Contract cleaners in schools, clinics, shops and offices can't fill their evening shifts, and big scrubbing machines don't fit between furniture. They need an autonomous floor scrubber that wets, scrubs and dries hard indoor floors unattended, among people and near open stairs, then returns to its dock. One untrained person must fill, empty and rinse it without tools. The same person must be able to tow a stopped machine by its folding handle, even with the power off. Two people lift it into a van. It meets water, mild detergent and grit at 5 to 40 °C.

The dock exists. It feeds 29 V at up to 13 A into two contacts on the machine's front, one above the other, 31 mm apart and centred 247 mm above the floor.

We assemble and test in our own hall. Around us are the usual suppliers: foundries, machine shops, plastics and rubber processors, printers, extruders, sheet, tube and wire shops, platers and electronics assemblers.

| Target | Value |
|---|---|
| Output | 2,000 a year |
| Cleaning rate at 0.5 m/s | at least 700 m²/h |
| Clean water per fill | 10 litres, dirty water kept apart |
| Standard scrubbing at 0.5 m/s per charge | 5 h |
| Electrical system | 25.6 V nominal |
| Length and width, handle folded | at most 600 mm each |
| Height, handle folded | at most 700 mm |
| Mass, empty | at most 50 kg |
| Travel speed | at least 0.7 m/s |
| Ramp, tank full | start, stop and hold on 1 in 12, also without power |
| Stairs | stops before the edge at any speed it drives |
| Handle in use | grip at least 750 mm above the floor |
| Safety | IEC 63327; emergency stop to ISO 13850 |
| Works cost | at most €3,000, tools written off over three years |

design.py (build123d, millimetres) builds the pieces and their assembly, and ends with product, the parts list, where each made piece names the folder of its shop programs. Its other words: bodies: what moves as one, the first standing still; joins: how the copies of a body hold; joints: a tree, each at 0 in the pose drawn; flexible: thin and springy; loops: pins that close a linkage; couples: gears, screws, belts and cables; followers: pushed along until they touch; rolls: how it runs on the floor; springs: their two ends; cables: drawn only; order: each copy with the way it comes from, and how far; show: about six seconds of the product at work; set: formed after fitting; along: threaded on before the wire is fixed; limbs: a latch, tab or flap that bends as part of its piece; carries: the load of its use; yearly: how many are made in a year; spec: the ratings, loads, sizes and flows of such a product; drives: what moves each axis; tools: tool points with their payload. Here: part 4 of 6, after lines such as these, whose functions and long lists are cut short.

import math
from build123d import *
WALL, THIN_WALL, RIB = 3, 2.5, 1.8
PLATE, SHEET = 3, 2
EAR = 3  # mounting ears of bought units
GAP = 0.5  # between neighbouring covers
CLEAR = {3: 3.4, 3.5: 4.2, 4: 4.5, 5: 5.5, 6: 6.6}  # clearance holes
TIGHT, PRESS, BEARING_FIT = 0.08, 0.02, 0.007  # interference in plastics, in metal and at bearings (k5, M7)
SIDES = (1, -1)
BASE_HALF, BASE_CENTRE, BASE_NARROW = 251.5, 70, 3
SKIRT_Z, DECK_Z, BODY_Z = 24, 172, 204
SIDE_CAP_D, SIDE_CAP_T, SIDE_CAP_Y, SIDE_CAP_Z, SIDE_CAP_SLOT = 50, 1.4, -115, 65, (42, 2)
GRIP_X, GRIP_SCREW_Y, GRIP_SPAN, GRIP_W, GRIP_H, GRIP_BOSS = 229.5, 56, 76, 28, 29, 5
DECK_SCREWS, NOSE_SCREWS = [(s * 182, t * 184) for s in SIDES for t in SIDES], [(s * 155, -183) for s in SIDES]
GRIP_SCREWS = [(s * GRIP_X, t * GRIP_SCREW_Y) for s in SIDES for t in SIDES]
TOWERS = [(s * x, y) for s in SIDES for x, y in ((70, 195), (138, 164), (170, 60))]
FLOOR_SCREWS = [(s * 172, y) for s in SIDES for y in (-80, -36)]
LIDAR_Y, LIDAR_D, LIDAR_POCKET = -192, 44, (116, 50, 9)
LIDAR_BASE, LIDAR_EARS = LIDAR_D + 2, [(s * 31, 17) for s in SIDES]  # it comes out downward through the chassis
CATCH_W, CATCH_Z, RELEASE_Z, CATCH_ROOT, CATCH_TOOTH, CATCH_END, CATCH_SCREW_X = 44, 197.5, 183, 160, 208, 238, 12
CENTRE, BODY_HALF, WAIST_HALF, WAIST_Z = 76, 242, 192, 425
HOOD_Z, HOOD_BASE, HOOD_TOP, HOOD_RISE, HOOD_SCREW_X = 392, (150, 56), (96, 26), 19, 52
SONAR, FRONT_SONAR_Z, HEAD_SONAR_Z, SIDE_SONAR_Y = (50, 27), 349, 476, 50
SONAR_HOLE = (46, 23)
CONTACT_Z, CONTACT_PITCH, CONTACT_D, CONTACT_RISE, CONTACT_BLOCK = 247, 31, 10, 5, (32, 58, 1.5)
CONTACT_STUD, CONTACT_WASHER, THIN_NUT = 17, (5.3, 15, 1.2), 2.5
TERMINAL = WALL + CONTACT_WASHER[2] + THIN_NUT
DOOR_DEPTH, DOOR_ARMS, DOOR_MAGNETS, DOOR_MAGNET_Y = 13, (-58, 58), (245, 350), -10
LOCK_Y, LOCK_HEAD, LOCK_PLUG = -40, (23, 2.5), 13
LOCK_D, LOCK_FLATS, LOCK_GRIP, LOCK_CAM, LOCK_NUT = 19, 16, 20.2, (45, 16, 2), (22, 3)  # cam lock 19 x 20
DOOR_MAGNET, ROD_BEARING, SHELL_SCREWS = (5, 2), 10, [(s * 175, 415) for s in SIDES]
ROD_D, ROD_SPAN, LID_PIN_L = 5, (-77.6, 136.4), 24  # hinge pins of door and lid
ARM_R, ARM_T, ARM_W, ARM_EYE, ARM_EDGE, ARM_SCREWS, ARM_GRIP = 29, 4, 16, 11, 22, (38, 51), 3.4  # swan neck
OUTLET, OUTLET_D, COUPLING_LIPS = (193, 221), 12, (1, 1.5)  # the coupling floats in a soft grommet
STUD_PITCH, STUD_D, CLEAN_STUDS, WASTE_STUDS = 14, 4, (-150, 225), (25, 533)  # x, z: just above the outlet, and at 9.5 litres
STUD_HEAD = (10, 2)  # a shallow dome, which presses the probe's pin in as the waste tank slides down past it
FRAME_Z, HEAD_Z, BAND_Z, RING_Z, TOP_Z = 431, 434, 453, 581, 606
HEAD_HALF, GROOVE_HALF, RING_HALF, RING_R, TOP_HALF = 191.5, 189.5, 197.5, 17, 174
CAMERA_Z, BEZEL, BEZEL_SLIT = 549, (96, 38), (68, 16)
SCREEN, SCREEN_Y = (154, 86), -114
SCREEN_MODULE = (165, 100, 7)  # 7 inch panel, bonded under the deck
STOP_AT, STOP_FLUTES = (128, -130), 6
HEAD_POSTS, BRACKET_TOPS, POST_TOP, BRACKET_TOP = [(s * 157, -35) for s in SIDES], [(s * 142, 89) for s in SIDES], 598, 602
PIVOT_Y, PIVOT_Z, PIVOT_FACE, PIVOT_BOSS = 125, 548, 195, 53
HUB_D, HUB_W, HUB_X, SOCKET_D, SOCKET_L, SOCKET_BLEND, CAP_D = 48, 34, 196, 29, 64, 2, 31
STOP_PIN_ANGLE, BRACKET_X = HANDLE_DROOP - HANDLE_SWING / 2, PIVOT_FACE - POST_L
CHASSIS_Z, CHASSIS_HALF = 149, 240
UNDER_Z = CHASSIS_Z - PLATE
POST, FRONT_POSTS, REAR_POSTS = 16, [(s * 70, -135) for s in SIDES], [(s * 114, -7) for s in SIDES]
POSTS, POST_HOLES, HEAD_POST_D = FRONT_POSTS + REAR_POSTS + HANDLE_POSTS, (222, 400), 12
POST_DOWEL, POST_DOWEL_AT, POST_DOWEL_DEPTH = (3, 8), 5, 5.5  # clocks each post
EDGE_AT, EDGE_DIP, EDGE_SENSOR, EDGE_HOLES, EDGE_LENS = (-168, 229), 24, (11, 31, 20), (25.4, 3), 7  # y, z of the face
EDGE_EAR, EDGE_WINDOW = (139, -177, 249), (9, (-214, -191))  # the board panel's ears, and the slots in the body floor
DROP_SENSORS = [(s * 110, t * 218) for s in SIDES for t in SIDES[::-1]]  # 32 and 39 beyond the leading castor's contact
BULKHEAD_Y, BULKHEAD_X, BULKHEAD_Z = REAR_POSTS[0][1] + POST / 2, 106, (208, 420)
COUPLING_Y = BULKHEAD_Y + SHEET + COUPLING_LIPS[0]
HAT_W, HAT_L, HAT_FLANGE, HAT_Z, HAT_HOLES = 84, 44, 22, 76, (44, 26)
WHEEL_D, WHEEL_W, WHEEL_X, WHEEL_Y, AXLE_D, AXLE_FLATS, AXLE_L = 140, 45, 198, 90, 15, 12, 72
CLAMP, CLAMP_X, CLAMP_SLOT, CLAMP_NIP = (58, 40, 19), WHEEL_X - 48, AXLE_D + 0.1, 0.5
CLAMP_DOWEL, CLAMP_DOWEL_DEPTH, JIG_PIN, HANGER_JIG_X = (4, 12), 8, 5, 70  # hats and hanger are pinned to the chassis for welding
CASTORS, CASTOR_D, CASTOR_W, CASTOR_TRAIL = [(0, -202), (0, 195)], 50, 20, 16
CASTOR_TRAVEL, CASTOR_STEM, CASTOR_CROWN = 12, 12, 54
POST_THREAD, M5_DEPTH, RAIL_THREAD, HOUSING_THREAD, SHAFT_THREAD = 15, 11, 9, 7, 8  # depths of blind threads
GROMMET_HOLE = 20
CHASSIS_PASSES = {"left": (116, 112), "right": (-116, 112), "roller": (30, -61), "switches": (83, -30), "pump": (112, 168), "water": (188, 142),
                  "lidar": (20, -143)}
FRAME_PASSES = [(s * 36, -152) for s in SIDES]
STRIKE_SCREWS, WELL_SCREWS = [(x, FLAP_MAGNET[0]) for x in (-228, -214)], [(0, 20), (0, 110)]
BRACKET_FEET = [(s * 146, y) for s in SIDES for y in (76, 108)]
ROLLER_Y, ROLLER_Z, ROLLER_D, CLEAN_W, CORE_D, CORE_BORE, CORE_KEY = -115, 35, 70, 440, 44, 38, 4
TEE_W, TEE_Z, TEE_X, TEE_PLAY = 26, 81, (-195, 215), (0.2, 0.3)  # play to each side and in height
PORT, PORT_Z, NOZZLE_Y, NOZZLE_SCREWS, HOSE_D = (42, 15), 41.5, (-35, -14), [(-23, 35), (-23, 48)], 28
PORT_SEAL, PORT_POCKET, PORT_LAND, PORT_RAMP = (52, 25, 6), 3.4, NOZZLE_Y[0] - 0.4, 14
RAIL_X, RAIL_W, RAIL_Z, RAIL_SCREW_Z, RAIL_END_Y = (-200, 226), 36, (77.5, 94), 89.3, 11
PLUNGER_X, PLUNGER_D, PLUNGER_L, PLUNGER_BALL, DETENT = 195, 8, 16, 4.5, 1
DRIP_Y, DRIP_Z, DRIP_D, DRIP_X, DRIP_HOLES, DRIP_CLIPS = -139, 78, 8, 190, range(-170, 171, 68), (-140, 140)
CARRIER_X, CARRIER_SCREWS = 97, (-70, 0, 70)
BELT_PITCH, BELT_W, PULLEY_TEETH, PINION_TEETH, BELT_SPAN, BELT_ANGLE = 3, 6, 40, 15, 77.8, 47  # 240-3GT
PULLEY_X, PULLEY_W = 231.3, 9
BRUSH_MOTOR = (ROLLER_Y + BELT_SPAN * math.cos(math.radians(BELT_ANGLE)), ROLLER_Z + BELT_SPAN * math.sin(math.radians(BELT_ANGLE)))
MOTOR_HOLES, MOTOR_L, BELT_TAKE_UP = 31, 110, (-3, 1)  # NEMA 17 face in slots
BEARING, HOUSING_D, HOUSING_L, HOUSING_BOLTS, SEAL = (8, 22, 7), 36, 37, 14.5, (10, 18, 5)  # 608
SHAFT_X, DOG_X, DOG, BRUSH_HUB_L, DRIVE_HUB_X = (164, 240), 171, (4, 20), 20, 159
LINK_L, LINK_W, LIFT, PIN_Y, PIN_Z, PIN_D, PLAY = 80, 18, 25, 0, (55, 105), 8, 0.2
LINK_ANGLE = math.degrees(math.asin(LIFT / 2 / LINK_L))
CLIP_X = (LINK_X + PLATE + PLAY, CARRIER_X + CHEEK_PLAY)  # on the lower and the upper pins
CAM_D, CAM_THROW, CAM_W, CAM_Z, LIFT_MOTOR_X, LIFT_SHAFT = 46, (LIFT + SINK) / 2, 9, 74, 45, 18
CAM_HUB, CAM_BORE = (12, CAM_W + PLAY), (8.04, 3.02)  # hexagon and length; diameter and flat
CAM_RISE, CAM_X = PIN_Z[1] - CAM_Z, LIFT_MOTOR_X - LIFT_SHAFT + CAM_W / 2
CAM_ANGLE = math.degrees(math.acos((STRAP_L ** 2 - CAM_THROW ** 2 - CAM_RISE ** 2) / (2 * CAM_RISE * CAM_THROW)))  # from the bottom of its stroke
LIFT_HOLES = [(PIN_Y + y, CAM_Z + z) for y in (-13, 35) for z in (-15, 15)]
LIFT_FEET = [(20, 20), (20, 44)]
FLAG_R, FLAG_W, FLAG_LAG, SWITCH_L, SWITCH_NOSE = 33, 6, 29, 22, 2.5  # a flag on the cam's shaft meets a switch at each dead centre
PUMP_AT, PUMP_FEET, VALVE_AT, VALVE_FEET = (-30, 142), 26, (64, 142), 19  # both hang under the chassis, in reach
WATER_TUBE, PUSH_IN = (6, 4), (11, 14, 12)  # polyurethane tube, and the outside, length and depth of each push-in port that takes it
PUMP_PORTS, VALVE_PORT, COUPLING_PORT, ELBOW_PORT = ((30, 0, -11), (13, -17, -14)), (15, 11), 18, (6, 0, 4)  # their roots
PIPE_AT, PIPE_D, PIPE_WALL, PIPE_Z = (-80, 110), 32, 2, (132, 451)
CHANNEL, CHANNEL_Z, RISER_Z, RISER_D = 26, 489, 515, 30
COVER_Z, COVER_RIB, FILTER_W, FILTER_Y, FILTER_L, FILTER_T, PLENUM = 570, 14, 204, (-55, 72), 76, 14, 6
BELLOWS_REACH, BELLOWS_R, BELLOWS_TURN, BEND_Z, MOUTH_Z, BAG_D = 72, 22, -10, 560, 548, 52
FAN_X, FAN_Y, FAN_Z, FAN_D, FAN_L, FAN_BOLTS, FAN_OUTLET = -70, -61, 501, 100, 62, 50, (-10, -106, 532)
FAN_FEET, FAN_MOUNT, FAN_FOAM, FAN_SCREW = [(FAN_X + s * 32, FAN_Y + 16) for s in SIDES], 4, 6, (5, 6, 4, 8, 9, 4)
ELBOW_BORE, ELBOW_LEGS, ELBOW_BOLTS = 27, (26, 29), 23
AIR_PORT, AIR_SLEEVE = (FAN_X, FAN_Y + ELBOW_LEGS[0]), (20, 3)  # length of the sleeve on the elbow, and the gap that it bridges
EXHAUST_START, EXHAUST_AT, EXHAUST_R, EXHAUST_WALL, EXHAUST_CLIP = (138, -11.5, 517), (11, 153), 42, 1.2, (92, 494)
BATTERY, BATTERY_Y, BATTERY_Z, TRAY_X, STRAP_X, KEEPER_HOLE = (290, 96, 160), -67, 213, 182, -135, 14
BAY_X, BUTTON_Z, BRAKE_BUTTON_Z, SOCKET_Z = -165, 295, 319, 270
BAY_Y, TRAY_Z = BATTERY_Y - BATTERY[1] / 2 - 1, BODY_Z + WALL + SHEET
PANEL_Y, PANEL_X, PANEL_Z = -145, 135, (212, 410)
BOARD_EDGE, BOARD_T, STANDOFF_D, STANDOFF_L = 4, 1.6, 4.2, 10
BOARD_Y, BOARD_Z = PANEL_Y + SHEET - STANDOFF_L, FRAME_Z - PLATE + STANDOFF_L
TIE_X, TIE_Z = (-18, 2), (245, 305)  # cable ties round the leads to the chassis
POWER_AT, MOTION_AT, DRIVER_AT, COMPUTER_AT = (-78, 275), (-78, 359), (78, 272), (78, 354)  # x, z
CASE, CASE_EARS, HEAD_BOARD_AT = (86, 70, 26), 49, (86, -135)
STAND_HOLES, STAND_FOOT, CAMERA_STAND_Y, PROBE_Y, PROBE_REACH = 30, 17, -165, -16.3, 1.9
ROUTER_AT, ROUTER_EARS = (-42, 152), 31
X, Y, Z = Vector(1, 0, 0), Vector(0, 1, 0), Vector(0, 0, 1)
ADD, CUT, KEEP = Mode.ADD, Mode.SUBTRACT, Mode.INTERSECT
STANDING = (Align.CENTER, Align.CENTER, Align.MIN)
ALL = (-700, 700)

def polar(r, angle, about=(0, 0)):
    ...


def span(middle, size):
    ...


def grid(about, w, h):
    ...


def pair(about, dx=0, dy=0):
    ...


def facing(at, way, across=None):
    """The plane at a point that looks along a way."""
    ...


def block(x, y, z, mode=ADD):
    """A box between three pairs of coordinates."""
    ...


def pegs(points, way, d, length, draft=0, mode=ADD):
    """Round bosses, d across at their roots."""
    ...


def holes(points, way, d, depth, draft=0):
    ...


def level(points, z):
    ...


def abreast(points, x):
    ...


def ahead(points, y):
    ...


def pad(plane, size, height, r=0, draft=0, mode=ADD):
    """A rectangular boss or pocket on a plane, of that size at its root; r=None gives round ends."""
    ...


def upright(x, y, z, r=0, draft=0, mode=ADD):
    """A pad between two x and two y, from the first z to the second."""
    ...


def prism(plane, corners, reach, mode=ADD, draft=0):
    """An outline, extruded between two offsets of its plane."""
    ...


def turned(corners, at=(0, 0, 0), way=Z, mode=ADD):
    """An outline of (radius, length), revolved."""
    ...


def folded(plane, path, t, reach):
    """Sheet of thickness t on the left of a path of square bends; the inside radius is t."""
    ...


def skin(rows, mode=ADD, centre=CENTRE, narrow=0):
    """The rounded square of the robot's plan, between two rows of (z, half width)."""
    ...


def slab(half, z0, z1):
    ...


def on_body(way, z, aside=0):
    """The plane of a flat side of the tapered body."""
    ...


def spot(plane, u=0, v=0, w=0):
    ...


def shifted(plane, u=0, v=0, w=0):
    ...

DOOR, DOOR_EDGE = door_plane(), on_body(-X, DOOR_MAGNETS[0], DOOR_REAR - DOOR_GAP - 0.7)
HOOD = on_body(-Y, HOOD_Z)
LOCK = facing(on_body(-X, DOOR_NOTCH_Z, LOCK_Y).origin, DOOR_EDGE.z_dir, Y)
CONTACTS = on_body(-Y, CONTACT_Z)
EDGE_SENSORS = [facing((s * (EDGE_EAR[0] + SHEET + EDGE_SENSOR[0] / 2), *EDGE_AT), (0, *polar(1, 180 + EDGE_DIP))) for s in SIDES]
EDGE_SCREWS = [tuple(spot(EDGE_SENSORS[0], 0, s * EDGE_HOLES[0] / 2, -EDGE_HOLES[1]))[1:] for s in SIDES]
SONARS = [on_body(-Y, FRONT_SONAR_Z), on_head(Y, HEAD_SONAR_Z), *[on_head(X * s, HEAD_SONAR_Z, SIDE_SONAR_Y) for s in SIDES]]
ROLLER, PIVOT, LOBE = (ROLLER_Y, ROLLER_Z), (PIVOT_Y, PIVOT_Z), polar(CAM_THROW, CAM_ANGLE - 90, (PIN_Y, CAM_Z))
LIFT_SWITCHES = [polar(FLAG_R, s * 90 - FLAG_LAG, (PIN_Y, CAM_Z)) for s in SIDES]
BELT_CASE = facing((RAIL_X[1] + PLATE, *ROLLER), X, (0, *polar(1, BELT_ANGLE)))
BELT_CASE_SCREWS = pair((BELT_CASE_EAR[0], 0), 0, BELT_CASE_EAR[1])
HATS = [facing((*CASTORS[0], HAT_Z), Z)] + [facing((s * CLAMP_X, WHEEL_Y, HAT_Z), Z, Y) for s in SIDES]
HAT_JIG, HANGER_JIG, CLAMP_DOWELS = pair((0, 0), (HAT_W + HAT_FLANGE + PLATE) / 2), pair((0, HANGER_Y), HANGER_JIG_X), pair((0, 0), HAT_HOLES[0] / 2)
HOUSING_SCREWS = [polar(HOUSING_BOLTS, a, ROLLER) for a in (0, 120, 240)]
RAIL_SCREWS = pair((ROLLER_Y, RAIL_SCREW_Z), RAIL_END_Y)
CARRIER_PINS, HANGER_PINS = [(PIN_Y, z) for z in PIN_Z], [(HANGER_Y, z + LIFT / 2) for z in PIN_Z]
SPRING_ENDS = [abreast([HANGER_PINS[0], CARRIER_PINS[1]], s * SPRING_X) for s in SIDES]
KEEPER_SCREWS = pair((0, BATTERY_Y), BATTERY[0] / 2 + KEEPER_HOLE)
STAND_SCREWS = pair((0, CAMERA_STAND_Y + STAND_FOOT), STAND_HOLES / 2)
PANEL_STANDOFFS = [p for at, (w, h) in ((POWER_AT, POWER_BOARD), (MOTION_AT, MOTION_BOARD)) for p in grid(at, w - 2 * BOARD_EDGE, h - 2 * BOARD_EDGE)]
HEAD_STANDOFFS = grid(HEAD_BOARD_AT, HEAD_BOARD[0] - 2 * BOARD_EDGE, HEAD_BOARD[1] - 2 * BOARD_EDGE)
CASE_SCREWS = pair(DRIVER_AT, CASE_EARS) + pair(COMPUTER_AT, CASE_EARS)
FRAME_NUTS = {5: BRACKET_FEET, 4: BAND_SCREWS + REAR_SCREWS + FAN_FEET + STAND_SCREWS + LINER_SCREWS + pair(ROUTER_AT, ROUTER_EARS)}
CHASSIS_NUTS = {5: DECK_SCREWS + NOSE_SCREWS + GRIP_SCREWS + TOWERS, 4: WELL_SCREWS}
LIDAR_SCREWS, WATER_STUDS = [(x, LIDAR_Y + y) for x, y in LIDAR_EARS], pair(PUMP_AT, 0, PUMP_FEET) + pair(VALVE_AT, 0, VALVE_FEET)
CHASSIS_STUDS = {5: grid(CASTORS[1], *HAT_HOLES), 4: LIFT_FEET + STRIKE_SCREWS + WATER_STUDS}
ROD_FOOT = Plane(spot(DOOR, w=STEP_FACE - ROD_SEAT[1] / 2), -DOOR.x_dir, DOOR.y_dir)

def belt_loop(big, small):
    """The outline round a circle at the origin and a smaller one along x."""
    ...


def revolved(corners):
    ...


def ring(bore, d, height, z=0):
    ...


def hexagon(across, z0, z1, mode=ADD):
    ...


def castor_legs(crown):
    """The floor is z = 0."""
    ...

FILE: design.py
def make_sprung_castor_barrel():
    foot = CASTOR_CROWN + CASTOR_TRAVEL
    with BuildPart() as barrel:
        pad(Plane.XY.offset(UNDER_Z), (HAT_HOLES[0] + 12, HAT_HOLES[1] + 14), -PLATE, 5)
        pegs([(0, 0, foot)], Z, 26, UNDER_Z - foot)
        holes([(0, 0, foot)], Z, CASTOR_STEM + 0.1, 30)
        holes([(0, 0, foot + 30)], Z, 21, UNDER_Z)
        holes(level(grid((0, 0), *HAT_HOLES), UNDER_Z), -Z, CLEAR[5], PLATE)
    return barrel.part


def make_sprung_castor_fork():
    with BuildPart() as fork:
        castor_legs(CASTOR_CROWN)
        pegs([(0, 0, CASTOR_CROWN)], Z, CASTOR_STEM, CASTOR_TRAVEL + 31)
        pegs([(0, 0, CASTOR_CROWN + CASTOR_TRAVEL + 30.05)], Z, 20, 3)
    return fork.part


def make_castor_wheel():
    half, r = CASTOR_W / 2, CASTOR_D / 2
    side = [(3.1, 12.3), (7, 12.3), (7, 4), (17, 4), (17, half), (r, half, 3)]
    return revolved(side + [(c[0], -c[1], *c[2:]) for c in side[::-1]])

def make_lift_motor():
    """The mounting face is z = 0; the motor lies toward -x."""
    with BuildPart() as motor:
        upright((-40, 18), span(0, 40), (0, -33), 3)
        pegs([(-40, 0, -16.5)], -X, 31.5, 55)
        pegs([(0, 0, 0)], Z, 13, 1)
        holes([(0, 0, 1)], -Z, 8.1, 32)
        holes([(PIN_Y - y, z - CAM_Z, 0) for y, z in LIFT_HOLES], -Z, 4, 6)
    return motor.part


def make_lift_motor_shaft():
    with BuildPart() as shaft:
        pegs([(0, 0, LIFT_SHAFT)], -Z, 8, LIFT_SHAFT + 30.8)
        block(ALL, (3, 9), (LIFT_SHAFT - CAM_W - SHEET, LIFT_SHAFT), CUT)
        holes([(0, 0, LIFT_SHAFT)], -Z, 4, SHAFT_THREAD)
    return shaft.part


def make_roller_motor():
    with BuildPart() as motor:
        pad(Plane.XY, (42, 42), -MOTOR_L, 5)
        pegs([(0, 0, 0)], Z, 22, 2)
        holes([(0, 0, 2)], -Z, 5.1, 62)
        holes(level(grid((0, 0), MOTOR_HOLES, MOTOR_HOLES), 0), -Z, 3, 6)
    return motor.part


def make_roller_motor_shaft():
    with BuildPart() as shaft:
        pegs([(0, 0, -59.8)], Z, 5, 74)
        block((2, 9), ALL, (PULLEY_X - RAIL_X[1], 20), CUT)
    return shaft.part


def pulley_radius(teeth):
    return teeth * BELT_PITCH / (2 * math.pi) - 0.38


def make_pulley(teeth, bore, flat, hub=0):
    r = pulley_radius(teeth)
    with BuildPart() as pulley:
        with BuildSketch():
            Circle(r)
            with PolarLocations(r - 0.35, teeth):
                Circle(0.9, mode=CUT)
        extrude(amount=PULLEY_W)
        pegs([(0, 0, 0), (0, 0, PULLEY_W - 1)], Z, 2 * r + 3.4, 1)
        with BuildSketch():
            Circle(bore / 2)
            with Locations((flat + bore / 2, 0)):
                Rectangle(bore, bore, mode=CUT)
        extrude(amount=PULLEY_W, mode=CUT)
        if hub:
            add(ring(bore, 12, hub, -hub))
    return pulley.part


def make_belt():
    """The large pulley turns about z, the small one lies along x."""
    big, small = pulley_radius(PULLEY_TEETH), pulley_radius(PINION_TEETH)
    with BuildPart() as belt:
        for out, mode in ((1.2, ADD), (0, CUT)):
            extrude(belt_loop(big + out, small + out), BELT_W / 2, both=True, mode=mode)
    return belt.part


def make_brush():
    with BuildPart() as brush:
        with BuildSketch():
            Circle(CORE_D / 2)
            with PolarLocations(ROLLER_D / 2 - 7, 16):  # rows of tufts
                Rectangle(16, 3)
            Circle(ROLLER_D / 2, mode=KEEP)
            Circle(CORE_BORE / 2, mode=CUT)
        extrude(amount=CLEAN_W / 2, both=True)
        for reach in ((DRIVE_HUB_X, CLEAN_W / 2), (-CLEAN_W / 2, BRUSH_HUB_L - 5 - CLEAN_W / 2)):  # the keyways' ends stop the hubs
            block(span(0, CORE_KEY + 0.2), span(0, CORE_BORE + 2.6), reach, CUT)
    return brush.part


def make_plunger():
    bore = PLUNGER_BALL / 2 + 0.05
    return revolved([(bore, 0), (PLUNGER_D / 2, 0), (PLUNGER_D / 2, PLUNGER_L), (0, PLUNGER_L), (0, PLUNGER_BALL), (bore, PLUNGER_BALL)])


def make_ball(d):
    with BuildPart() as ball:
        Sphere(d / 2)
    return ball.part


def make_p_clip(d, band, face, screw):
    """Round a pipe that runs along x; the tab lies on a face that looks toward -y."""
    with BuildPart() as clip:
        pegs([(-5, 0, 0)], X, d + 2 * band, 10)
        block(span(0, 10), (face - 2, face), (0, screw + 4.5))
        holes([(-5, 0, 0)], X, d, 10)
        holes([(0, 0, screw)], Y, CLEAR[4], face)
    return clip.part


def make_tube_cap():
    r = (DRIP_D - TIGHT) / 2
    return revolved([(r, -10), (6, -10), (6, 3, 1), (0, 3), (0, 0), (r, 0)])


def push_in(root, way):
    """A port for the water tube, with its release collar."""
    (d, length, depth), mouth = PUSH_IN, Vector(root) + way * PUSH_IN[1]
    turned([(0, 0), (d / 2, 0), (d / 2, length - 2), (4, length - 2), (4, length - 1), (5, length - 1), (5, length), (0, length)], root, way)
    holes([mouth], -way, WATER_TUBE[0], depth)
    holes([mouth], -way, WATER_TUBE[1], length + 4)


def make_tube_elbow():
    with BuildPart() as elbow:
        pegs([(-10, 0, 0)], X, 12, 22)
        pegs([ELBOW_PORT], -Z, PUSH_IN[0], ELBOW_PORT[2])
        push_in(ELBOW_PORT, Z)
        holes([(-10, 0, 0)], X, DRIP_D - TIGHT, 10)
        holes([(0, 0, 0)], X, 5, 9)
    return elbow.part


def make_pump():
    """Hangs under z = 0; the inlet points along x, the outlet along -y."""
    with BuildPart() as pump:
        upright(span(0, 20), span(0, 2 * PUMP_FEET + 12), (0, -3), 5)
        pegs([(-30, 0, -20)], X, 30, 32)
        block((0, 30), span(0, 34), (-38, -3))
        for root, way in zip(PUMP_PORTS, (X, -Y)):
            push_in(root, way)
        holes(level(pair((0, 0), 0, PUMP_FEET), 0), -Z, CLEAR[4], 3)
    return pump.part


def make_valve():
    with BuildPart() as valve:
        upright(span(0, 2 * VALVE_FEET + 10), span(0, 14), (0, 3), 4)
        upright(span(0, 22), span(0, 30), (3, 20), 3)
        pegs([(0, 0, 20)], Z, 20, 20)
        for side in SIDES:
            push_in((0, side * VALVE_PORT[0], VALVE_PORT[1]), Y * side)
        holes(level(pair((0, 0), VALVE_FEET), 0), Z, CLEAR[4], 3)
    return valve.part


def make_tank_outlet():
    """Seats on the tank's wall at z = 0; the strainer is inside, the nose points along z."""
    return revolved([(2, -22), (5, -22), (OUTLET_D / 2, -6), (OUTLET_D / 2, 0), (8, 0), (8, 1.5), (4, 1.5), (4, 17), (3, 18), (2, 18)])


def make_coupling():
    with BuildPart() as coupling:
        turned([(4.3, -1), (5.8, 1), (11.5, 1), (11.5, 0), (8, 0), (8, -10), (7, -10), (7, -COUPLING_PORT), (0, -COUPLING_PORT), (0, -16), (4.3, -16)])
        push_in((0, 0, -COUPLING_PORT), -Z)
    return coupling.part


def make_edge_sensor():
    """Its face is z = 0; two threads run through it from side to side."""
    width, height, depth = EDGE_SENSOR
    with BuildPart() as sensor:
        pad(Plane.XY, (width, height), -depth, 1)
        holes([(0, -EDGE_LENS, 0)], -Z, 7, 0.5)
        holes(abreast(pair((0, -EDGE_HOLES[1]), EDGE_HOLES[0] / 2), -width / 2), X, 3, width)
    return sensor.part


def make_drop_sensor():
    """Snaps into the chassis, whose underside is z = 0, and looks along z."""
    r = GROMMET_HOLE / 2 - 0.1
    with BuildPart() as sensor:
        turned([(0, -14), (r - 1, -14), (r, -13), (r, 0), (r + 2, 0), (r + 2, 2), (6, 2), (5, 1), (0, 1)])
        for side in SIDES:
            prism(Plane.XZ, [(side * (r - 1), -PLATE - 0.05), (side * (r + 0.6), -PLATE - 0.05), (side * (r - 1), -10)], span(0, 4))
    return sensor.part


def make_cuff(spigot):
    """Moulded on the hose's end, at z = 0, and stretched over a spigot."""
    r, hose = spigot / 2, HOSE_D / 2 + 0.5
    return revolved([(r - 1.1, -7), (r + 2.5, -7), (r + 2.5, 2), (hose + 1.5, 7), (hose, 7), (hose, 0), (r - 1.1, 0)])


def make_cable_tie():
    """Through the board panel, whose face is y = 0, and round the leads."""
    with BuildPart() as tie:
        upright((TIE_X[0] - 1.2, TIE_X[1] + 1.2), (-11.2, SHEET + 1.2), span(0, 3.6), 1.2)
        block(span(sum(TIE_X) / 2, 6.4), (SHEET, SHEET + 4.6), span(0, 6.2))
        block(TIE_X, (-10, SHEET), ALL, CUT)
    return tie.part


def make_level_stud():
    d, high = STUD_HEAD
    r = (d ** 2 / 4 + high ** 2) / (2 * high)
    with BuildPart() as level_stud:
        with Locations((0, 0, high - r)):
            Sphere(r)
        split(bisect_by=Plane.XY.offset(0.05))
        pegs([(0, 0, -12)], Z, STUD_D, 12 + high / 2)
    return level_stud.part


def make_level_probe():
    """Lies behind a sheet whose back is z = 0; the sprung pins pass through it."""
    with BuildPart() as probe:
        pad(Plane.XY, (40, 12), -8, 2)
        for at in level(pair((0, 0), STUD_PITCH / 2), 0):
            turned([(0, 0), (2.5, 0), (2.5, SHEET + PROBE_REACH, 2), (0, SHEET + PROBE_REACH)], at)
        holes(level(pair((0, 0), STAND_HOLES / 2), 0), -Z, 3, 7)
    return probe.part


def make_bellows():
    """Rises in folds from the origin, and turns down again along x."""
    r, bend, crest = RISER_D / 2, BEND_Z - RISER_Z, BEND_Z + BELLOWS_R - RISER_Z
    folds = [(r + 2 + 3 * (k % 2), 4 * k) for k in range(11)]
    with BuildPart() as bellows:
        with BuildLine():
            FilletPolyline((0, 0, bend - 5), (0, 0, crest), (BELLOWS_REACH, 0, crest), (BELLOWS_REACH, 0, MOUTH_Z - RISER_Z), radius=BELLOWS_R)
        with BuildSketch(Plane.XY.offset(bend - 5)):
            Circle(r + 2)
            Circle(r, mode=CUT)
        sweep()
        turned(folds + [(u - 2, z) for u, z in folds[::-1]])
        add(ring(RISER_D - 1, RISER_D + 4, 12, -12))
    return bellows.part


def make_bag():
    neck, r = RISER_D / 2 + 2, BAG_D / 2
    return revolved([(neck, 0), (neck + 1, 0), (neck + 1, -10), (r, -35), (r, -190, 20), (0, -190), (0, -189), (r - 1, -189, 19), (r - 1, -35), (neck, -10)])


def make_hepa_filter():
    with BuildPart() as cassette:
        pad(Plane.XY, (FILTER_W - 2 * THIN_WALL - 1, FILTER_L), FILTER_T, 3.5)
        with Locations((0, 0, FILTER_T)), GridLocations(6, 0, 31, 1):  # pleats
            Box(3, FILTER_L - 12, FILTER_T + 2, mode=CUT)
    return cassette.part


def make_fan():
    """The inlet's face is y = 0; the motor lies toward -y."""
    outlet = Vector(FAN_OUTLET) - Vector(FAN_X, FAN_Y - SHEET - FAN_MOUNT, FAN_Z)
    with BuildPart() as fan:
        turned([(0, 0), (FAN_D / 2, 0, 5), (FAN_D / 2, FAN_L - 6, 5), (30, FAN_L - 6), (30, FAN_L + 8, 3), (0, FAN_L + 8)], way=-Y)
        pegs([outlet], -X, HOSE_D, 55)
        holes([outlet], -X, HOSE_D - 4, 60)
        holes([(0, 0, 0)], -Y, ELBOW_BORE, 40)
        holes([(0, -30, 0)], -Y, 80, 18)
        holes(ahead(grid((0, 0), FAN_BOLTS, FAN_BOLTS), 0), -Y, 4, 9)
    return fan.part


def make_battery():
    with BuildPart() as battery:
        Box(*BATTERY, align=STANDING)
        fillet(battery.edges(), 3)
        end, middle = -BATTERY[0] / 2, BATTERY[2] - 45
        folded(Plane.XZ, [(end, middle - 35), (end - 22, middle - 35), (end - 22, middle + 35), (end, middle + 35)], 2, span(0, 20))  # pull loop
    return battery.part


def make_strap():
    half, top = BATTERY[1] / 2 + 1 + SHEET, BATTERY_Z + BATTERY[2]
    with BuildPart() as strap:
        block(span(0, 20), span(0, 2 * half + 1.6), (234.5, top + 0.8))
        block(ALL, span(0, 2 * half), (235.5, top), CUT)
        block(ALL, span(0, BATTERY[1] + 0.6), (200, 240), CUT)
    return strap.part


def make_battery_socket():
    with BuildPart() as socket:
        pad(Plane.XY, (11.8, 21.8), -16, 1.1)
        pad(Plane.XY, (16, 26), 0.8, 2)
        for side in SIDES:  # barbs behind the sheet
            prism(Plane.XZ, [(side * 5.8, -SHEET - 0.05), (side * 6.5, -SHEET - 0.05), (side * 5.8, -7)], span(0, 8))
        pad(Plane.XY.offset(1), (9, 19), -9, 1, mode=CUT)
    return socket.part


def make_battery_plug():
    with BuildPart() as plug:
        pad(Plane.XY.offset(-8), (9 + TIGHT, 19 + TIGHT), 9, 1.1)
        pad(Plane.XY.offset(0.8), (12, 22), 18, 2)
    return plug.part


def make_power_button():
    return revolved([(0, -18), (8, -18), (8, 0), (9, 0), (9, 0.8), (6.5, 0.8), (6.5, 0.3), (0, 0.3)])


def make_case(fins):
    """The wheel driver or the computer, with a mounting ear at each end."""
    with BuildPart() as case:
        pad(Plane.XY, CASE[:2], CASE[2], 3)
        pad(Plane.XY, (2 * CASE_EARS + 10, 24), 3, 3)
        with Locations((0, 0, CASE[2])), GridLocations(64 / fins, 0, fins, 1):
            Box(32 / fins, 30, 8, mode=CUT)
        holes(level(pair((0, 0), CASE_EARS), 0), Z, CLEAR[4], 3)
    return case.part


def make_router():
    with BuildPart() as router:
        pad(Plane.XY, (2 * ROUTER_EARS - 12, 22), 110, 3)
        pad(Plane.XY, (2 * ROUTER_EARS + 12, 18), 3, 3)
        block(span(14, 16), (3, 11), span(102, 2), CUT)  # SIM slot
        holes(level(pair((0, 0), ROUTER_EARS), 0), Z, CLEAR[4], 3)
    return router.part


def make_lidar():
    r = LIDAR_D / 2
    with BuildPart() as lidar:
        pad(Plane.XY, (LIDAR_BASE, LIDAR_BASE), 16, 4)
        chamfer(lidar.edges().group_by(Axis.Z)[-1], 0.8)
        upright(span(0, 2 * LIDAR_EARS[0][0] + 10), span(LIDAR_EARS[0][1], 12), (0, EAR), 4)
        turned([(0, 16), (r, 16), (r, 32), (r - 1, 32), (r - 2, 50), (r - 1, 50), (r - 1, 57, 3), (0, 57)])
        holes(level(LIDAR_EARS, 0), Z, CLEAR[4], EAR)
    return lidar.part


def make_colour_camera():
    with BuildPart() as camera:
        pad(Plane.XY, (80, 24), 20.5, None)
        holes([(x, 0, 20.5) for x in (-22, 0, 22)], -Z, 11, 1.5, 40)
        holes(level(pair((0, 0), STAND_HOLES / 2), 0), Z, 3, 7)
    return camera.part


def make_depth_camera():
    """Its back is z = 0; its window looks down through the hood's slit."""
    with BuildPart() as camera:
        prism(Plane.YZ, [(-21, 0), (7, 0), (7, 15), (-14.2, 15), (-21, 6.4)], span(0, 82))
        holes(level(pair((0, 0), STAND_HOLES / 2), 0), Z, 3, 7)
    return camera.part


def make_sonar():
    with BuildPart() as sonar:
        pad(Plane.XY, SONAR, 0.8, None)
        pad(Plane.XY, SONAR_HOLE, -13, None)
        for side in SIDES:
            turned([(7.5, 0.2), (8.7, 0.2), (8.7, 1), (7.5, 1)], (side * 11.5, 0, 0), mode=CUT)
    return sonar.part


def make_speaker():
    return revolved([(0, -1.5), (8, -2), (16, 0), (18, 0), (18, -1.5), (15, -3.5), (8, -3.5), (8, -5.5), (0, -5.5)])


def make_led_strip():
    with BuildPart() as strip:
        skin(slab(TOP_HALF - 4.8, 0, 10))
        skin(slab(TOP_HALF - 6.05, 0, 10), CUT)
    return strip.part


def make_screen():
    """Its cover glass stands flush in the deck's window."""
    with BuildPart() as screen:
        pad(Plane.XY, SCREEN, -WALL, 1.5)
        pad(Plane.XY.offset(-WALL), SCREEN_MODULE[:2], -SCREEN_MODULE[2], 1)
    return screen.part


def make_lock_barrel():
    """The door's face is z = 0."""
    with BuildPart() as barrel:
        pegs([(0, 0, 0)], -Z, LOCK_D, LOCK_GRIP - PLAY)
        block(ALL, span(0, LOCK_FLATS), ALL, KEEP)
        pegs([(0, 0, 0)], Z, *LOCK_HEAD)
        chamfer(barrel.edges().group_by(Axis.Z)[-1], 1)
        Hole(LOCK_PLUG / 2 + 0.05)
    return barrel.part


def make_lock_plug():
    """Locked, its cam points along x."""
    length, width, t = LOCK_CAM
    with BuildPart() as plug:
        pegs([(0, 0, -LOCK_GRIP)], Z, LOCK_PLUG, LOCK_GRIP + LOCK_HEAD[1])
        pad(Plane.XY.offset(LOCK_HEAD[1]), (2.3, 7.8), -16.5, mode=CUT)  # keyway
        upright((-width / 2, length), span(0, width), (-LOCK_GRIP, -LOCK_GRIP - t), 3)
        hexagon(8, -LOCK_GRIP - t - 3.5, -LOCK_GRIP - t)
    return plug.part


def make_stop_button():
    return revolved([(0, -30), (7.5, -30), (7.5, -10), (8, -10), (8, 0), (9.5, 0), (9.5, 4, 1), (6.6, 4), (6.6, -1), (0, -1)])


def make_stop_button_head():
    with BuildPart() as knob:
        turned([(0, 2), (6.5, 2), (6.5, 7), (9.5, 7), (12.5, 18), (12.5, 22.6, 3), (0, 22.6)])
        with PolarLocations(16.5, STOP_FLUTES):
            Hole(5)
    return knob.part


def make_proximity_switch():
    """M8 barrel with its lock nut; its nose stands out below the bracket's face, z = 0."""
    with BuildPart() as switch:
        pegs([(0, 0, -SWITCH_NOSE)], Z, 8, SWITCH_L)
        hexagon(13, PLATE, PLATE + 4)
    return switch.part


def make_ring_terminal():
    with BuildPart() as terminal:
        add(ring(5.3, 10, 0.8))
        block((4, 9), span(0, 4), (0, 0.8))
        pegs([(8, 0, 3)], X, 5.6, 11)
    return terminal.part


def make_elbow():
    """Its flange lies on z = 0; the long leg points along x."""
    corner = (0, 0, ELBOW_LEGS[0])
    with BuildPart() as elbow:
        pad(Plane.XY, (PIPE_D + 4, 2 * ELBOW_BOLTS + 11), WALL, 12)
        for d, mode in ((PIPE_D, ADD), (ELBOW_BORE, CUT)):
            pegs([(0, 0, 0)], Z, d, ELBOW_LEGS[0] - 18, mode=mode)
            with BuildSketch(Plane.XY.offset(ELBOW_LEGS[0] - 18)):
                Circle(d / 2)
            revolve(axis=Axis((18, 0, ELBOW_LEGS[0] - 18), Y), revolution_arc=90, mode=mode)
            pegs([Vector(corner) + X * 18], X, d, ELBOW_LEGS[1] - 18, mode=mode)
        holes(level(pair((0, 0), 0, ELBOW_BOLTS), 0), Z, CLEAR[4], WALL)
    return elbow.part


def make_friction_washer():
    with BuildPart() as washer:
        Cylinder(10.5, HUB_X - PIVOT_FACE, align=STANDING)
        Hole(5.2)
    return washer.part


# ================================================================ places and order of assembly
PLACES, CLINCHED = {}, []
HOME = [Location()]


def seat(point, way=Z, across=None):
    return facing(point, way, across).location


def put(piece, places=HOME):
    """Places copies of a piece and gives their names."""
    known = PLACES.setdefault(piece, [])
    known += places
    return [f"{piece}-{k + 1}" for k in range(len(known) - len(places), len(known))]


def step(names, way=None, travel=40, **words):
    return {"put": names, **({"from": list(way), "travel": travel} if way is not None else {}), **words}


def fit(piece, places=HOME, way=None, travel=40, **words):
    return step(put(piece, places), way, travel, **words)


def push(piece, points, way, travel=40, across=None):
    """Copies that look along a way, and come from there."""
    return fit(piece, [seat(p, way, across) for p in points], way, travel)


def clinch(piece, sheet, points, way, side=None):
    """Nuts, studs, dowels or inserts that are pressed into the last copy of a piece."""
    pressed = fit(piece, [seat(p, way) for p in points], side or way)
    CLINCHED.extend([copy, each(sheet)[-1], "press"] for copy in pressed["put"])
    return pressed


def group(name, steps, way=None, travel=40, **words):
    return [{"group": name, "steps": steps}, step(["@" + name], way, travel, **words)]


def names(steps):
    return [n for s in steps for n in (names(s["steps"]) if "group" in s else s["put"]) if n[0] != "@"]


def each(piece):
    return [f"{piece}-{k + 1}" for k in range(len(PLACES[piece]))]


def copies(piece, shape):
    return [place * shape for place in PLACES[piece]]


def sideways(angle):
    return Vector(0, *polar(1, angle))


def frame_steps():
    hats, posts = [], []
    for k, hat in enumerate(HATS, 1):
        nuts = [spot(hat, *p, PLATE) for p in grid((0, 0), *HAT_HOLES)]
        hats += group(f"hat {k}", [fit("Hat bracket", [hat.location]), clinch("Clinch nut M5", "Hat bracket", nuts, Z)], -Z)
    for k, (x, y) in enumerate(POSTS, 1):
        dowel = (x + POST_DOWEL_AT, y + POST_DOWEL_AT, CHASSIS_Z + POST_DOWEL_DEPTH)
        posts += group(f"post {k}", [fit("Post", [Pos(x, y, CHASSIS_Z)]), clinch("Post dowel", "Post", [dowel], -Z)], Z)
    return [fit("Chassis"), *[clinch(f"Clinch nut M{d}", "Chassis", level(points, UNDER_Z), -Z) for d, points in CHASSIS_NUTS.items()],
            *[clinch(f"Clinch stud M{d}", "Chassis", level(points, CHASSIS_Z), -Z, Z) for d, points in CHASSIS_STUDS.items()],
            clinch("Clinch nut M4", "Chassis", level(LIDAR_SCREWS, CHASSIS_Z), Z),
            *hats, fit("Link hanger", way=-Z), push("Grommet", level(CHASSIS_PASSES.values(), CHASSIS_Z), Z),
            *posts, push("Screw M6x16", level(POSTS, UNDER_Z), -Z), push("Drop sensor", level(DROP_SENSORS, UNDER_Z), -Z),
            fit("Flap strike", way=-Z), fit("Pump", [Pos(*PUMP_AT, UNDER_Z)], -Z), push("Valve", [(*VALVE_AT, UNDER_Z)], -Z, across=Y),
            push("Lock nut M4", level(STRIKE_SCREWS, UNDER_Z - SHEET) + level(WATER_STUDS, UNDER_Z - EAR), -Z),
            fit("Lidar", [Pos(0, LIDAR_Y, UNDER_Z - EAR)], path=[[0, 0, -56], [0, 60, 0]]), push("Screw M4x8", level(LIDAR_SCREWS, UNDER_Z - EAR), -Z)]


def bearing(x, way):
    place = [seat((x, *ROLLER), X)]
    return step(put("Bearing outer ring", place) + put("Bearing inner ring", place), way)


def carrier_steps():
    face, back, front = RAIL_X[1], RAIL_X[1] + PLATE, ROLLER_Y - RAIL_W / 2
    motor = [seat((face, *BRUSH_MOTOR), X)]
    spindle = [fit("Bearing housing", [seat((face, *ROLLER), X)]), bearing(face - 2 * BEARING[2], X), bearing(face - BEARING[2], X),
               fit("Drive shaft", [seat((SHAFT_X[1], *ROLLER), X)], -X, 60), fit("Shaft seal", [seat((face - HOUSING_L, *ROLLER), X)], -X),
               fit("Dog", [seat((DOG_X, ROLLER_Y - DOG[1] / 2, ROLLER_Z), Y)], Y)]
    drip = [fit("Drip bar", [Pos(0, DRIP_Y, DRIP_Z)]), *[fit("P-clip", [Pos(x, DRIP_Y, DRIP_Z)], X * math.copysign(1, x), 70) for x in DRIP_CLIPS],
            push("Tube cap", [(-DRIP_X, DRIP_Y, DRIP_Z)], -X), fit("Tube elbow", [Pos(DRIP_X, DRIP_Y, DRIP_Z)], X)]
    return [fit("Rail"), fit("Carrier", way=Y), push("Screw M4x10", [(x, front + RAIL_W + PLATE, RAIL_SCREW_Z) for x in CARRIER_SCREWS], Y),
            fit("Drive plate", way=X), push("Screw M4x10", abreast(RAIL_SCREWS, back), X),
            *group("spindle", spindle, -X), push("Screw M3x8", abreast(HOUSING_SCREWS, back), X),
            step(put("Roller motor", motor) + put("Roller motor shaft", motor), path=[[-16, 0, 0], [0, 0, 60]]),
            push("Screw M3x8", abreast(grid(BRUSH_MOTOR, MOTOR_HOLES, MOTOR_HOLES), back), X),
            push("Pinion", [(PULLEY_X, *BRUSH_MOTOR)], X), push("Pulley", [(PULLEY_X, *ROLLER)], X),
            push("Large washer", [(PULLEY_X + PULLEY_W, *ROLLER)], X), push("Screw M4x8", [(PULLEY_X + PULLEY_W + 1, *ROLLER)], X),
            fit("Belt", [seat((PULLEY_X + PULLEY_W / 2, *ROLLER), X, sideways(BELT_ANGLE))],
                in_place="wound"),  # endless; laid on with the motor slid in
            fit("Belt case", [BELT_CASE.location], X), push("Screw M3x6", [spot(BELT_CASE, *p, EAR) for p in BELT_CASE_SCREWS], X),
            fit("Nozzle", way=-Z), *[push("Screw M3x12", abreast(NOZZLE_SCREWS, s * CARRIER_X), X * s) for s in SIDES],
            *[push("Lock nut M3", abreast(NOZZLE_SCREWS, s * (CARRIER_X - PLATE - WALL - 0.1)), -X * s) for s in SIDES],
            push("Port seal", [(0, NOZZLE_Y[0] + PORT_POCKET, PORT_Z)], -Y), push("Hose cuff 28", [(0, NOZZLE_Y[1], PORT_Z)], Y),
            *group("drip bar", drip, -Y), push("Screw M4x8", [(x, front - 2, RAIL_SCREW_Z) for x in DRIP_CLIPS], -Y), *link_pin_steps(CARRIER_PINS)]


def link_pin_steps(pins):
    return [fit("Link pin", [seat((s * (CARRIER_X - PLATE), *pins[0]), X * s)], -X * s, 20) for s in SIDES]


def link_steps(row, x, way):
    """A link that lies from x along a way, with its bushes' flanges on the other side."""
    ends = abreast([CARRIER_PINS[row], HANGER_PINS[row]], x)
    return [fit("Link", [seat(ends[0], way, sideways(LINK_ANGLE))], -way), push("Link bush", ends, -way)]


def clip_steps(pins, way):
    return [fit("E-clip", [seat((s * (x + 0.05), *pin), X * s, -way) for s in SIDES for x, pin in zip(CLIP_X, pins)], way, 15)]


def cam_steps():
    axis, lobe, end = [(CAM_X, PIN_Y, CAM_Z)], sideways(CAM_ANGLE), LIFT_MOTOR_X - LIFT_SHAFT
    strap = Vector(0, *CARRIER_PINS[1]) - Vector(0, *LOBE)
    face = end + CAM_W - CAM_HUB[1]
    eccentric = [fit("Cam hub", [seat((face, PIN_Y, CAM_Z), X, lobe)]), fit("Cam", [seat(axis[0], X, lobe)], X),
                 fit("Cam strap", [seat((CAM_X - PLATE / 2, *LOBE), X, strap.cross(X))], -X), push("Cam", axis, -X, across=-lobe)]
    return [fit("Cam flag", [seat((end + CAM_W, PIN_Y, CAM_Z), X, lobe)], -X), *group("eccentric", eccentric, -X),
            push("Cam washer", [(face, PIN_Y, CAM_Z)], -X), push("Screw M4x8", [(face - 1, PIN_Y, CAM_Z)], -X)]


def lift_steps():
    motor, shaft = [[seat((LIFT_MOTOR_X, PIN_Y, CAM_Z), -X, -sideways(angle))] for angle in (0, CAM_ANGLE)]
    drive = [fit("Lift bracket"), push("Proximity switch", abreast(LIFT_SWITCHES, LIFT_MOTOR_X - PLATE), X),
             step(put("Lift motor", motor) + put("Lift motor shaft", shaft), X),
             push("Screw M4x8", abreast(LIFT_HOLES, LIFT_MOTOR_X - PLATE), -X), *ECCENTRIC]
    dimple = Pos(PLUNGER_X, ROLLER_Y, TEE_Z + WALL)
    plunger = step(put("Plunger", [dimple * Pos(0, 0, GAP)]) + put("Plunger ball", [dimple * Pos(0, 0, PLUNGER_BALL / 2 - DETENT)]), Z)
    return [*group("upper links", LINKS["upper links"], -Z, 120), push("Cross pin", [(0, *HANGER_PINS[1])], X, 340), *link_pin_steps(HANGER_PINS),
            *group("lift drive", drive, -Z, 120), push("Lock nut M4", level(LIFT_FEET, UNDER_Z - PLATE), -Z),
            *group("carrier", [*CARRIER, *group("module", MODULE, -X, 500), plunger], -Z, 120), push("Cross pin", [(0, *CARRIER_PINS[1])], X, 340),
            *[s for side, name in zip(SIDES, LOWER_LINKS) for s in group(name, LINKS[name], path=[[side * 14, 0, 0], [0, 0, -120]])],
            *CARRIER_CLIPS, *clip_steps(HANGER_PINS, Y),
            *[fit("Brush spring", [seat(foot, Vector(top) - Vector(foot))], X * side, 20) for side, (foot, top) in zip(SIDES, SPRING_ENDS)]]


def wheel_steps():
    steps, (front, rear) = [], CASTORS
    for side, name, hat in zip(SIDES, ("left", "right"), HATS[1:]):
        hub, top = [seat((side * WHEEL_X, WHEEL_Y, WHEEL_D / 2), X * side)], hat.offset(-CLAMP_NIP)
        clamp = [fit("Axle clamp", [top.location]), clinch("Clamp dowel", "Axle clamp", [spot(top, *p, -CLAMP_DOWEL_DEPTH) for p in CLAMP_DOWELS], Z)]
        steps += [step(put("Hub stator", hub) + put("Hub brake", hub) + put("Hub rotor", hub) + put("Tyre", hub), -Z, 120),
                  *group(f"{name} axle clamp", clamp, -Z), push("Screw M5x25", [spot(top, *p, -CLAMP[2]) for p in grid((0, 0), *HAT_HOLES)], -Z)]
    axles, bolts = [[seat((x, y + CASTOR_TRAIL, CASTOR_D / 2), X)] for x, y in CASTORS], grid(front, *HAT_HOLES)
    return steps + [step(put("Castor plate", [Pos(*front, HAT_Z)]) + put("Castor fork", [Pos(*front)]) + put("Castor wheel", axles[0]), -Z, 80),
                    push("Screw M5x8", level(bolts, HAT_Z - 2), -Z),
                    step(put("Sprung castor barrel", [Pos(*rear)]) + put("Sprung castor fork", [Pos(*rear)]) + put("Sprung castor wheel", axles[1]),
                         -Z, 150),
                    push("Lock nut M5", level(CHASSIS_STUDS[5], UNDER_Z - PLATE), -Z)]


def base_steps():
    return [fit("Skirt", way=Z, travel=420), push("Side cap", [(BASE_HALF - SIDE_CAP_T, SIDE_CAP_Y, SIDE_CAP_Z)], X),
            fit("Base deck", way=Z, travel=290), push("Grip", level(pair((0, 0), GRIP_X), DECK_Z), Z),
            push("Deck sleeve", level(DECK_SCREWS + NOSE_SCREWS, CHASSIS_Z), Z), push("Grip sleeve", level(GRIP_SCREWS, CHASSIS_Z), Z),
            push("Screw M5x30", level(DECK_SCREWS + NOSE_SCREWS, DECK_Z), Z), push("Screw M5x35", level(GRIP_SCREWS, DECK_Z + GRIP_BOSS), Z),
            push("Screw M5x8", level(TOWERS, CHASSIS_Z + WALL), Z, 70),
            fit("Tank catch", way=Z), push("Tapping screw 3.5x13", level(pair((0, CATCH_ROOT), CATCH_SCREW_X), CATCH_Z + WALL), Z),
            fit("Body floor", way=Z, travel=230), fit("Well", way=Z, travel=300), push("Screw M4x8", level(WELL_SCREWS, CHASSIS_Z + WALL), Z, 290)]


def probe_steps(x, y, z, wall=SHEET):
    return [fit("Level probe", [seat((x, y, z), Y)], -Y, 10), push("Screw M3x8", ahead(pair((x, z), STAND_HOLES / 2), y + wall), Y)]

def bay_steps():
    button, release, socket = [Vector(BAY_X, BAY_Y, z) for z in (BUTTON_Z, BRAKE_BUTTON_Z, SOCKET_Z)]
    panel = [fit("Board panel"), clinch("Standoff", "Board panel", ahead(PANEL_STANDOFFS, PANEL_Y + SHEET), -Y, Y),
             clinch("Clinch nut M4", "Board panel", ahead(CASE_SCREWS, PANEL_Y + SHEET), Y),
             *[s for side, sensor in zip(SIDES, EDGE_SENSORS) for s in (
                 fit("Edge sensor", [sensor.location], X * side), push("Screw M3x8", abreast(EDGE_SCREWS, side * EDGE_EAR[0]), -X * side))],
             push("Power board", ahead([POWER_AT], BOARD_Y), -Y), push("Motion board", ahead([MOTION_AT], BOARD_Y), -Y),
             push("Screw M3x6", ahead(PANEL_STANDOFFS, BOARD_Y - BOARD_T), -Y),
             push("Wheel driver", ahead([DRIVER_AT], PANEL_Y), -Y), push("Computer", ahead([COMPUTER_AT], PANEL_Y), -Y),
             push("Screw M4x8", ahead(CASE_SCREWS, PANEL_Y - EAR), -Y)]
    tray = [fit("Battery tray"), clinch("Clinch nut M4", "Battery tray", level(KEEPER_SCREWS, TRAY_Z - SHEET), -Z)]
    left = [fit("Left bulkhead"), push("Coupling grommet", ahead([OUTLET], BULKHEAD_Y + SHEET), Y), push("Coupling", ahead([OUTLET], COUPLING_Y), Y),
            push("Panel nut", ahead([OUTLET], BULKHEAD_Y - COUPLING_LIPS[1]), -Y)]
    return [*group("battery tray", tray, Z, 230), push("Tapping screw 3.5x13", level(FLOOR_SCREWS, TRAY_Z), Z),
            push("Power button", [button], Y), push("Brake release button", [release], Y),
            push("Panel nut", [p - Y * SHEET for p in (button, release)], -Y), push("Battery socket", [socket], Y),
            *group("left bulkhead", left, Y), *group("right bulkhead",
                                                     [fit("Right bulkhead"), *probe_steps(CLEAN_STUDS[0], BULKHEAD_Y, CLEAN_STUDS[1])], Y),
            push("Screw M4x10", [(x, BULKHEAD_Y + SHEET, z) for x, _ in REAR_POSTS for z in POST_HOLES], Y),
            *group("board panel", panel, -Y), push("Screw M4x10", [(x, PANEL_Y, z) for x, _ in FRONT_POSTS for z in POST_HOLES], -Y),
            fit("Cable tie", [Pos(0, PANEL_Y, z) for z in TIE_Z], in_place="tied")]


def battery_steps():
    door = [[0, 0, 10], [-110, 0, 0]]

    def keeper(side):
        return [fit("Battery keeper", [seat((side * BATTERY[0] / 2, BATTERY_Y, TRAY_Z), Z, X * side)], path=[[0, 0, 220]] if side > 0 else door),
                push("Thumb screw", [(side * (BATTERY[0] / 2 + KEEPER_HOLE), BATTERY_Y, TRAY_Z + SHEET)], Z)]
    return [push("Battery pad", [(0, BATTERY_Y, TRAY_Z)], Z, 220), *keeper(1), fit("Battery", [Pos(0, BATTERY_Y, BATTERY_Z)], -X, 420), *keeper(-1),
            fit("Strap", [Pos(STRAP_X, BATTERY_Y, 0)], in_place="tied"), push("Battery plug", [(BAY_X, BAY_Y, SOCKET_Z)], Y, 20)]


def arm_steps(planes):
    return [fit("Hinge arm", [p.location for p in planes], -planes[0].y_dir),
            push("Tapping screw 2.9x9.5", [spot(p, u, -ARM_GRIP) for p in planes for u in ARM_SCREWS], -planes[0].y_dir, across=planes[0].x_dir)]


def front_steps():
    out, back = HOOD.z_dir, HOOD.offset(-WALL - SHEET)
    poles = [shifted(CONTACTS, 0, s * CONTACT_PITCH / 2) for s in SIDES]
    camera = [fit("Camera plate", [back.location]), fit("Depth camera", [HOOD.offset(-WALL).location], out),
              push("Screw M3x8", [spot(back, s * STAND_HOLES / 2) for s in SIDES], -out)]
    return [fit("Front shell"), clinch("Insert M4", "Front shell", ahead(SHELL_SCREWS, BULKHEAD_Y), Y),
            *group("depth camera", camera, -out, 20), fit("Hood", [HOOD.location], out),
            push("Tapping screw 2.9x13", [spot(back, s * HOOD_SCREW_X) for s in SIDES], -out), fit("Sonar", [SONARS[0].location], out),
            fit("Contact block", [CONTACTS.location], out), push("Contact", [spot(p, w=CONTACT_BLOCK[2]) for p in poles], out),
            # each terminal is clamped between two nuts, so that no plastic lies in the joint
            *[push(piece, [spot(p, w=-depth) for p in poles], -out, across=-X) for piece, depth in (
                ("Contact washer", WALL), ("Contact nut", TERMINAL - THIN_NUT), ("Ring terminal", TERMINAL), ("Lock nut M5", TERMINAL + 0.8))],
            fit("Rod seat", [ROD_FOOT.location], -DOOR.y_dir),
            *group("door", BATTERY_DOOR, turn={"at": list(DOOR.origin), "axis": list(DOOR.z_dir), "angle": 80},
                   path=[list(DOOR.x_dir * 34), list(DOOR.y_dir * 80)]),
            push("Hinge rod", [spot(DOOR, w=ROD_SPAN[0])], DOOR.z_dir, 230, DOOR.x_dir),
            fit("Lock plug", [LOCK.location], -LOCK.z_dir)]


def door_steps():
    seats = [on_body(-X, z, DOOR_MAGNET_Y) for z in DOOR_MAGNETS]
    return [fit("Door"), *arm_steps([shifted(DOOR, w=w) for w in DOOR_ARMS]), push("Magnet", [spot(p, w=0.5 - WALL) for p in seats], -seats[0].z_dir),
            fit("Lock barrel", [LOCK.location], LOCK.z_dir), push("Lock barrel nut", [spot(LOCK, w=-WALL)], -LOCK.z_dir)]


def upper_frame_steps():
    fan, foot = (FAN_X, FAN_Z), FRAME_Z + SHEET
    blower = [fit("Fan bracket"), clinch("Clinch nut M4", "Fan bracket", ahead(pair(fan, ELBOW_BOLTS), FAN_Y - SHEET), -Y),
              push("Fan mount", ahead([fan], FAN_Y - SHEET), -Y), fit("Fan", [Pos(FAN_X, FAN_Y - SHEET - FAN_MOUNT, FAN_Z)], -Y),
              push("Fan screw", ahead(grid(fan, FAN_BOLTS, FAN_BOLTS), FAN_Y), Y), push("Elbow", ahead([fan], FAN_Y), Y, across=Z),
              push("Screw M4x8", ahead(pair(fan, ELBOW_BOLTS), FAN_Y + WALL), Y),
              push("Air sleeve", [(*AIR_PORT, FAN_Z + ELBOW_LEGS[1] + (AIR_SLEEVE[1] - AIR_SLEEVE[0]) / 2)], Z)]
    camera = [fit("Stand", [Pos(0, CAMERA_STAND_Y, FRAME_Z)]), push("Colour camera", [(0, CAMERA_STAND_Y, CAMERA_Z)], -Y),
              push("Screw M3x8", ahead(pair((0, CAMERA_Z), STAND_HOLES / 2), CAMERA_STAND_Y + SHEET), Y)]
    exhaust = [fit("Exhaust pipe"), fit("Exhaust clip", [seat((EXHAUST_START[0], EXHAUST_CLIP[0], EXHAUST_START[2]), -Z, Y)], -Y, 120)]
    frame = [fit("Upper frame"), *[clinch(f"Clinch nut M{d}", "Upper frame", level(points, FRAME_Z - PLATE), -Z) for d, points in FRAME_NUTS.items()],
             clinch("Standoff", "Upper frame", level(HEAD_STANDOFFS, FRAME_Z - PLATE), Z, -Z), push("Grommet", level(FRAME_PASSES, FRAME_Z), Z),
             push("Head post", level(HEAD_POSTS, FRAME_Z), Z), push("Screw M5x12", level(HEAD_POSTS, FRAME_Z - PLATE), -Z)]
    for bracket, top in zip(("Left handle bracket", "Right handle bracket"), level(BRACKET_TOPS, BRACKET_TOP - PLATE)):
        steps = [fit(bracket), clinch("Clinch nut M5", bracket, [top], -Z)]
        frame += group(bracket.lower(), steps + ([clinch("Clinch nut M4", bracket, [(BRACKET_X, *EXHAUST_CLIP)], X)] if top[0] > 0 else []), Z)
    frame += [push("Screw M5x8", level(BRACKET_FEET, FRAME_Z + PLATE), Z)]
    return [fit("Waist tray", way=Z, travel=80), push("Post spacer", level(POSTS, WAIST_Z), Z), *group("upper frame", frame, Z, 80),
            push("Screw M6x16", level(POSTS, FRAME_Z), Z),
            *group("fan", blower, Z), *group("colour camera", camera, Z),
            push("Screw M4x8", level(FAN_FEET + STAND_SCREWS, foot), Z),
            push("Router", [(*ROUTER_AT, FRAME_Z)], Z), push("Screw M4x8", level(pair(ROUTER_AT, ROUTER_EARS), FRAME_Z + EAR), Z),
            *group("exhaust", exhaust, path=[[0, 0, 12], [0, 220, 0]]), push("Screw M4x8", [(BRACKET_X - PLATE - 2, *EXHAUST_CLIP)], -X),
            push("Hose cuff 28", [FAN_OUTLET], X, 20), push("Hose cuff 28", [EXHAUST_START], -Y, 10)]
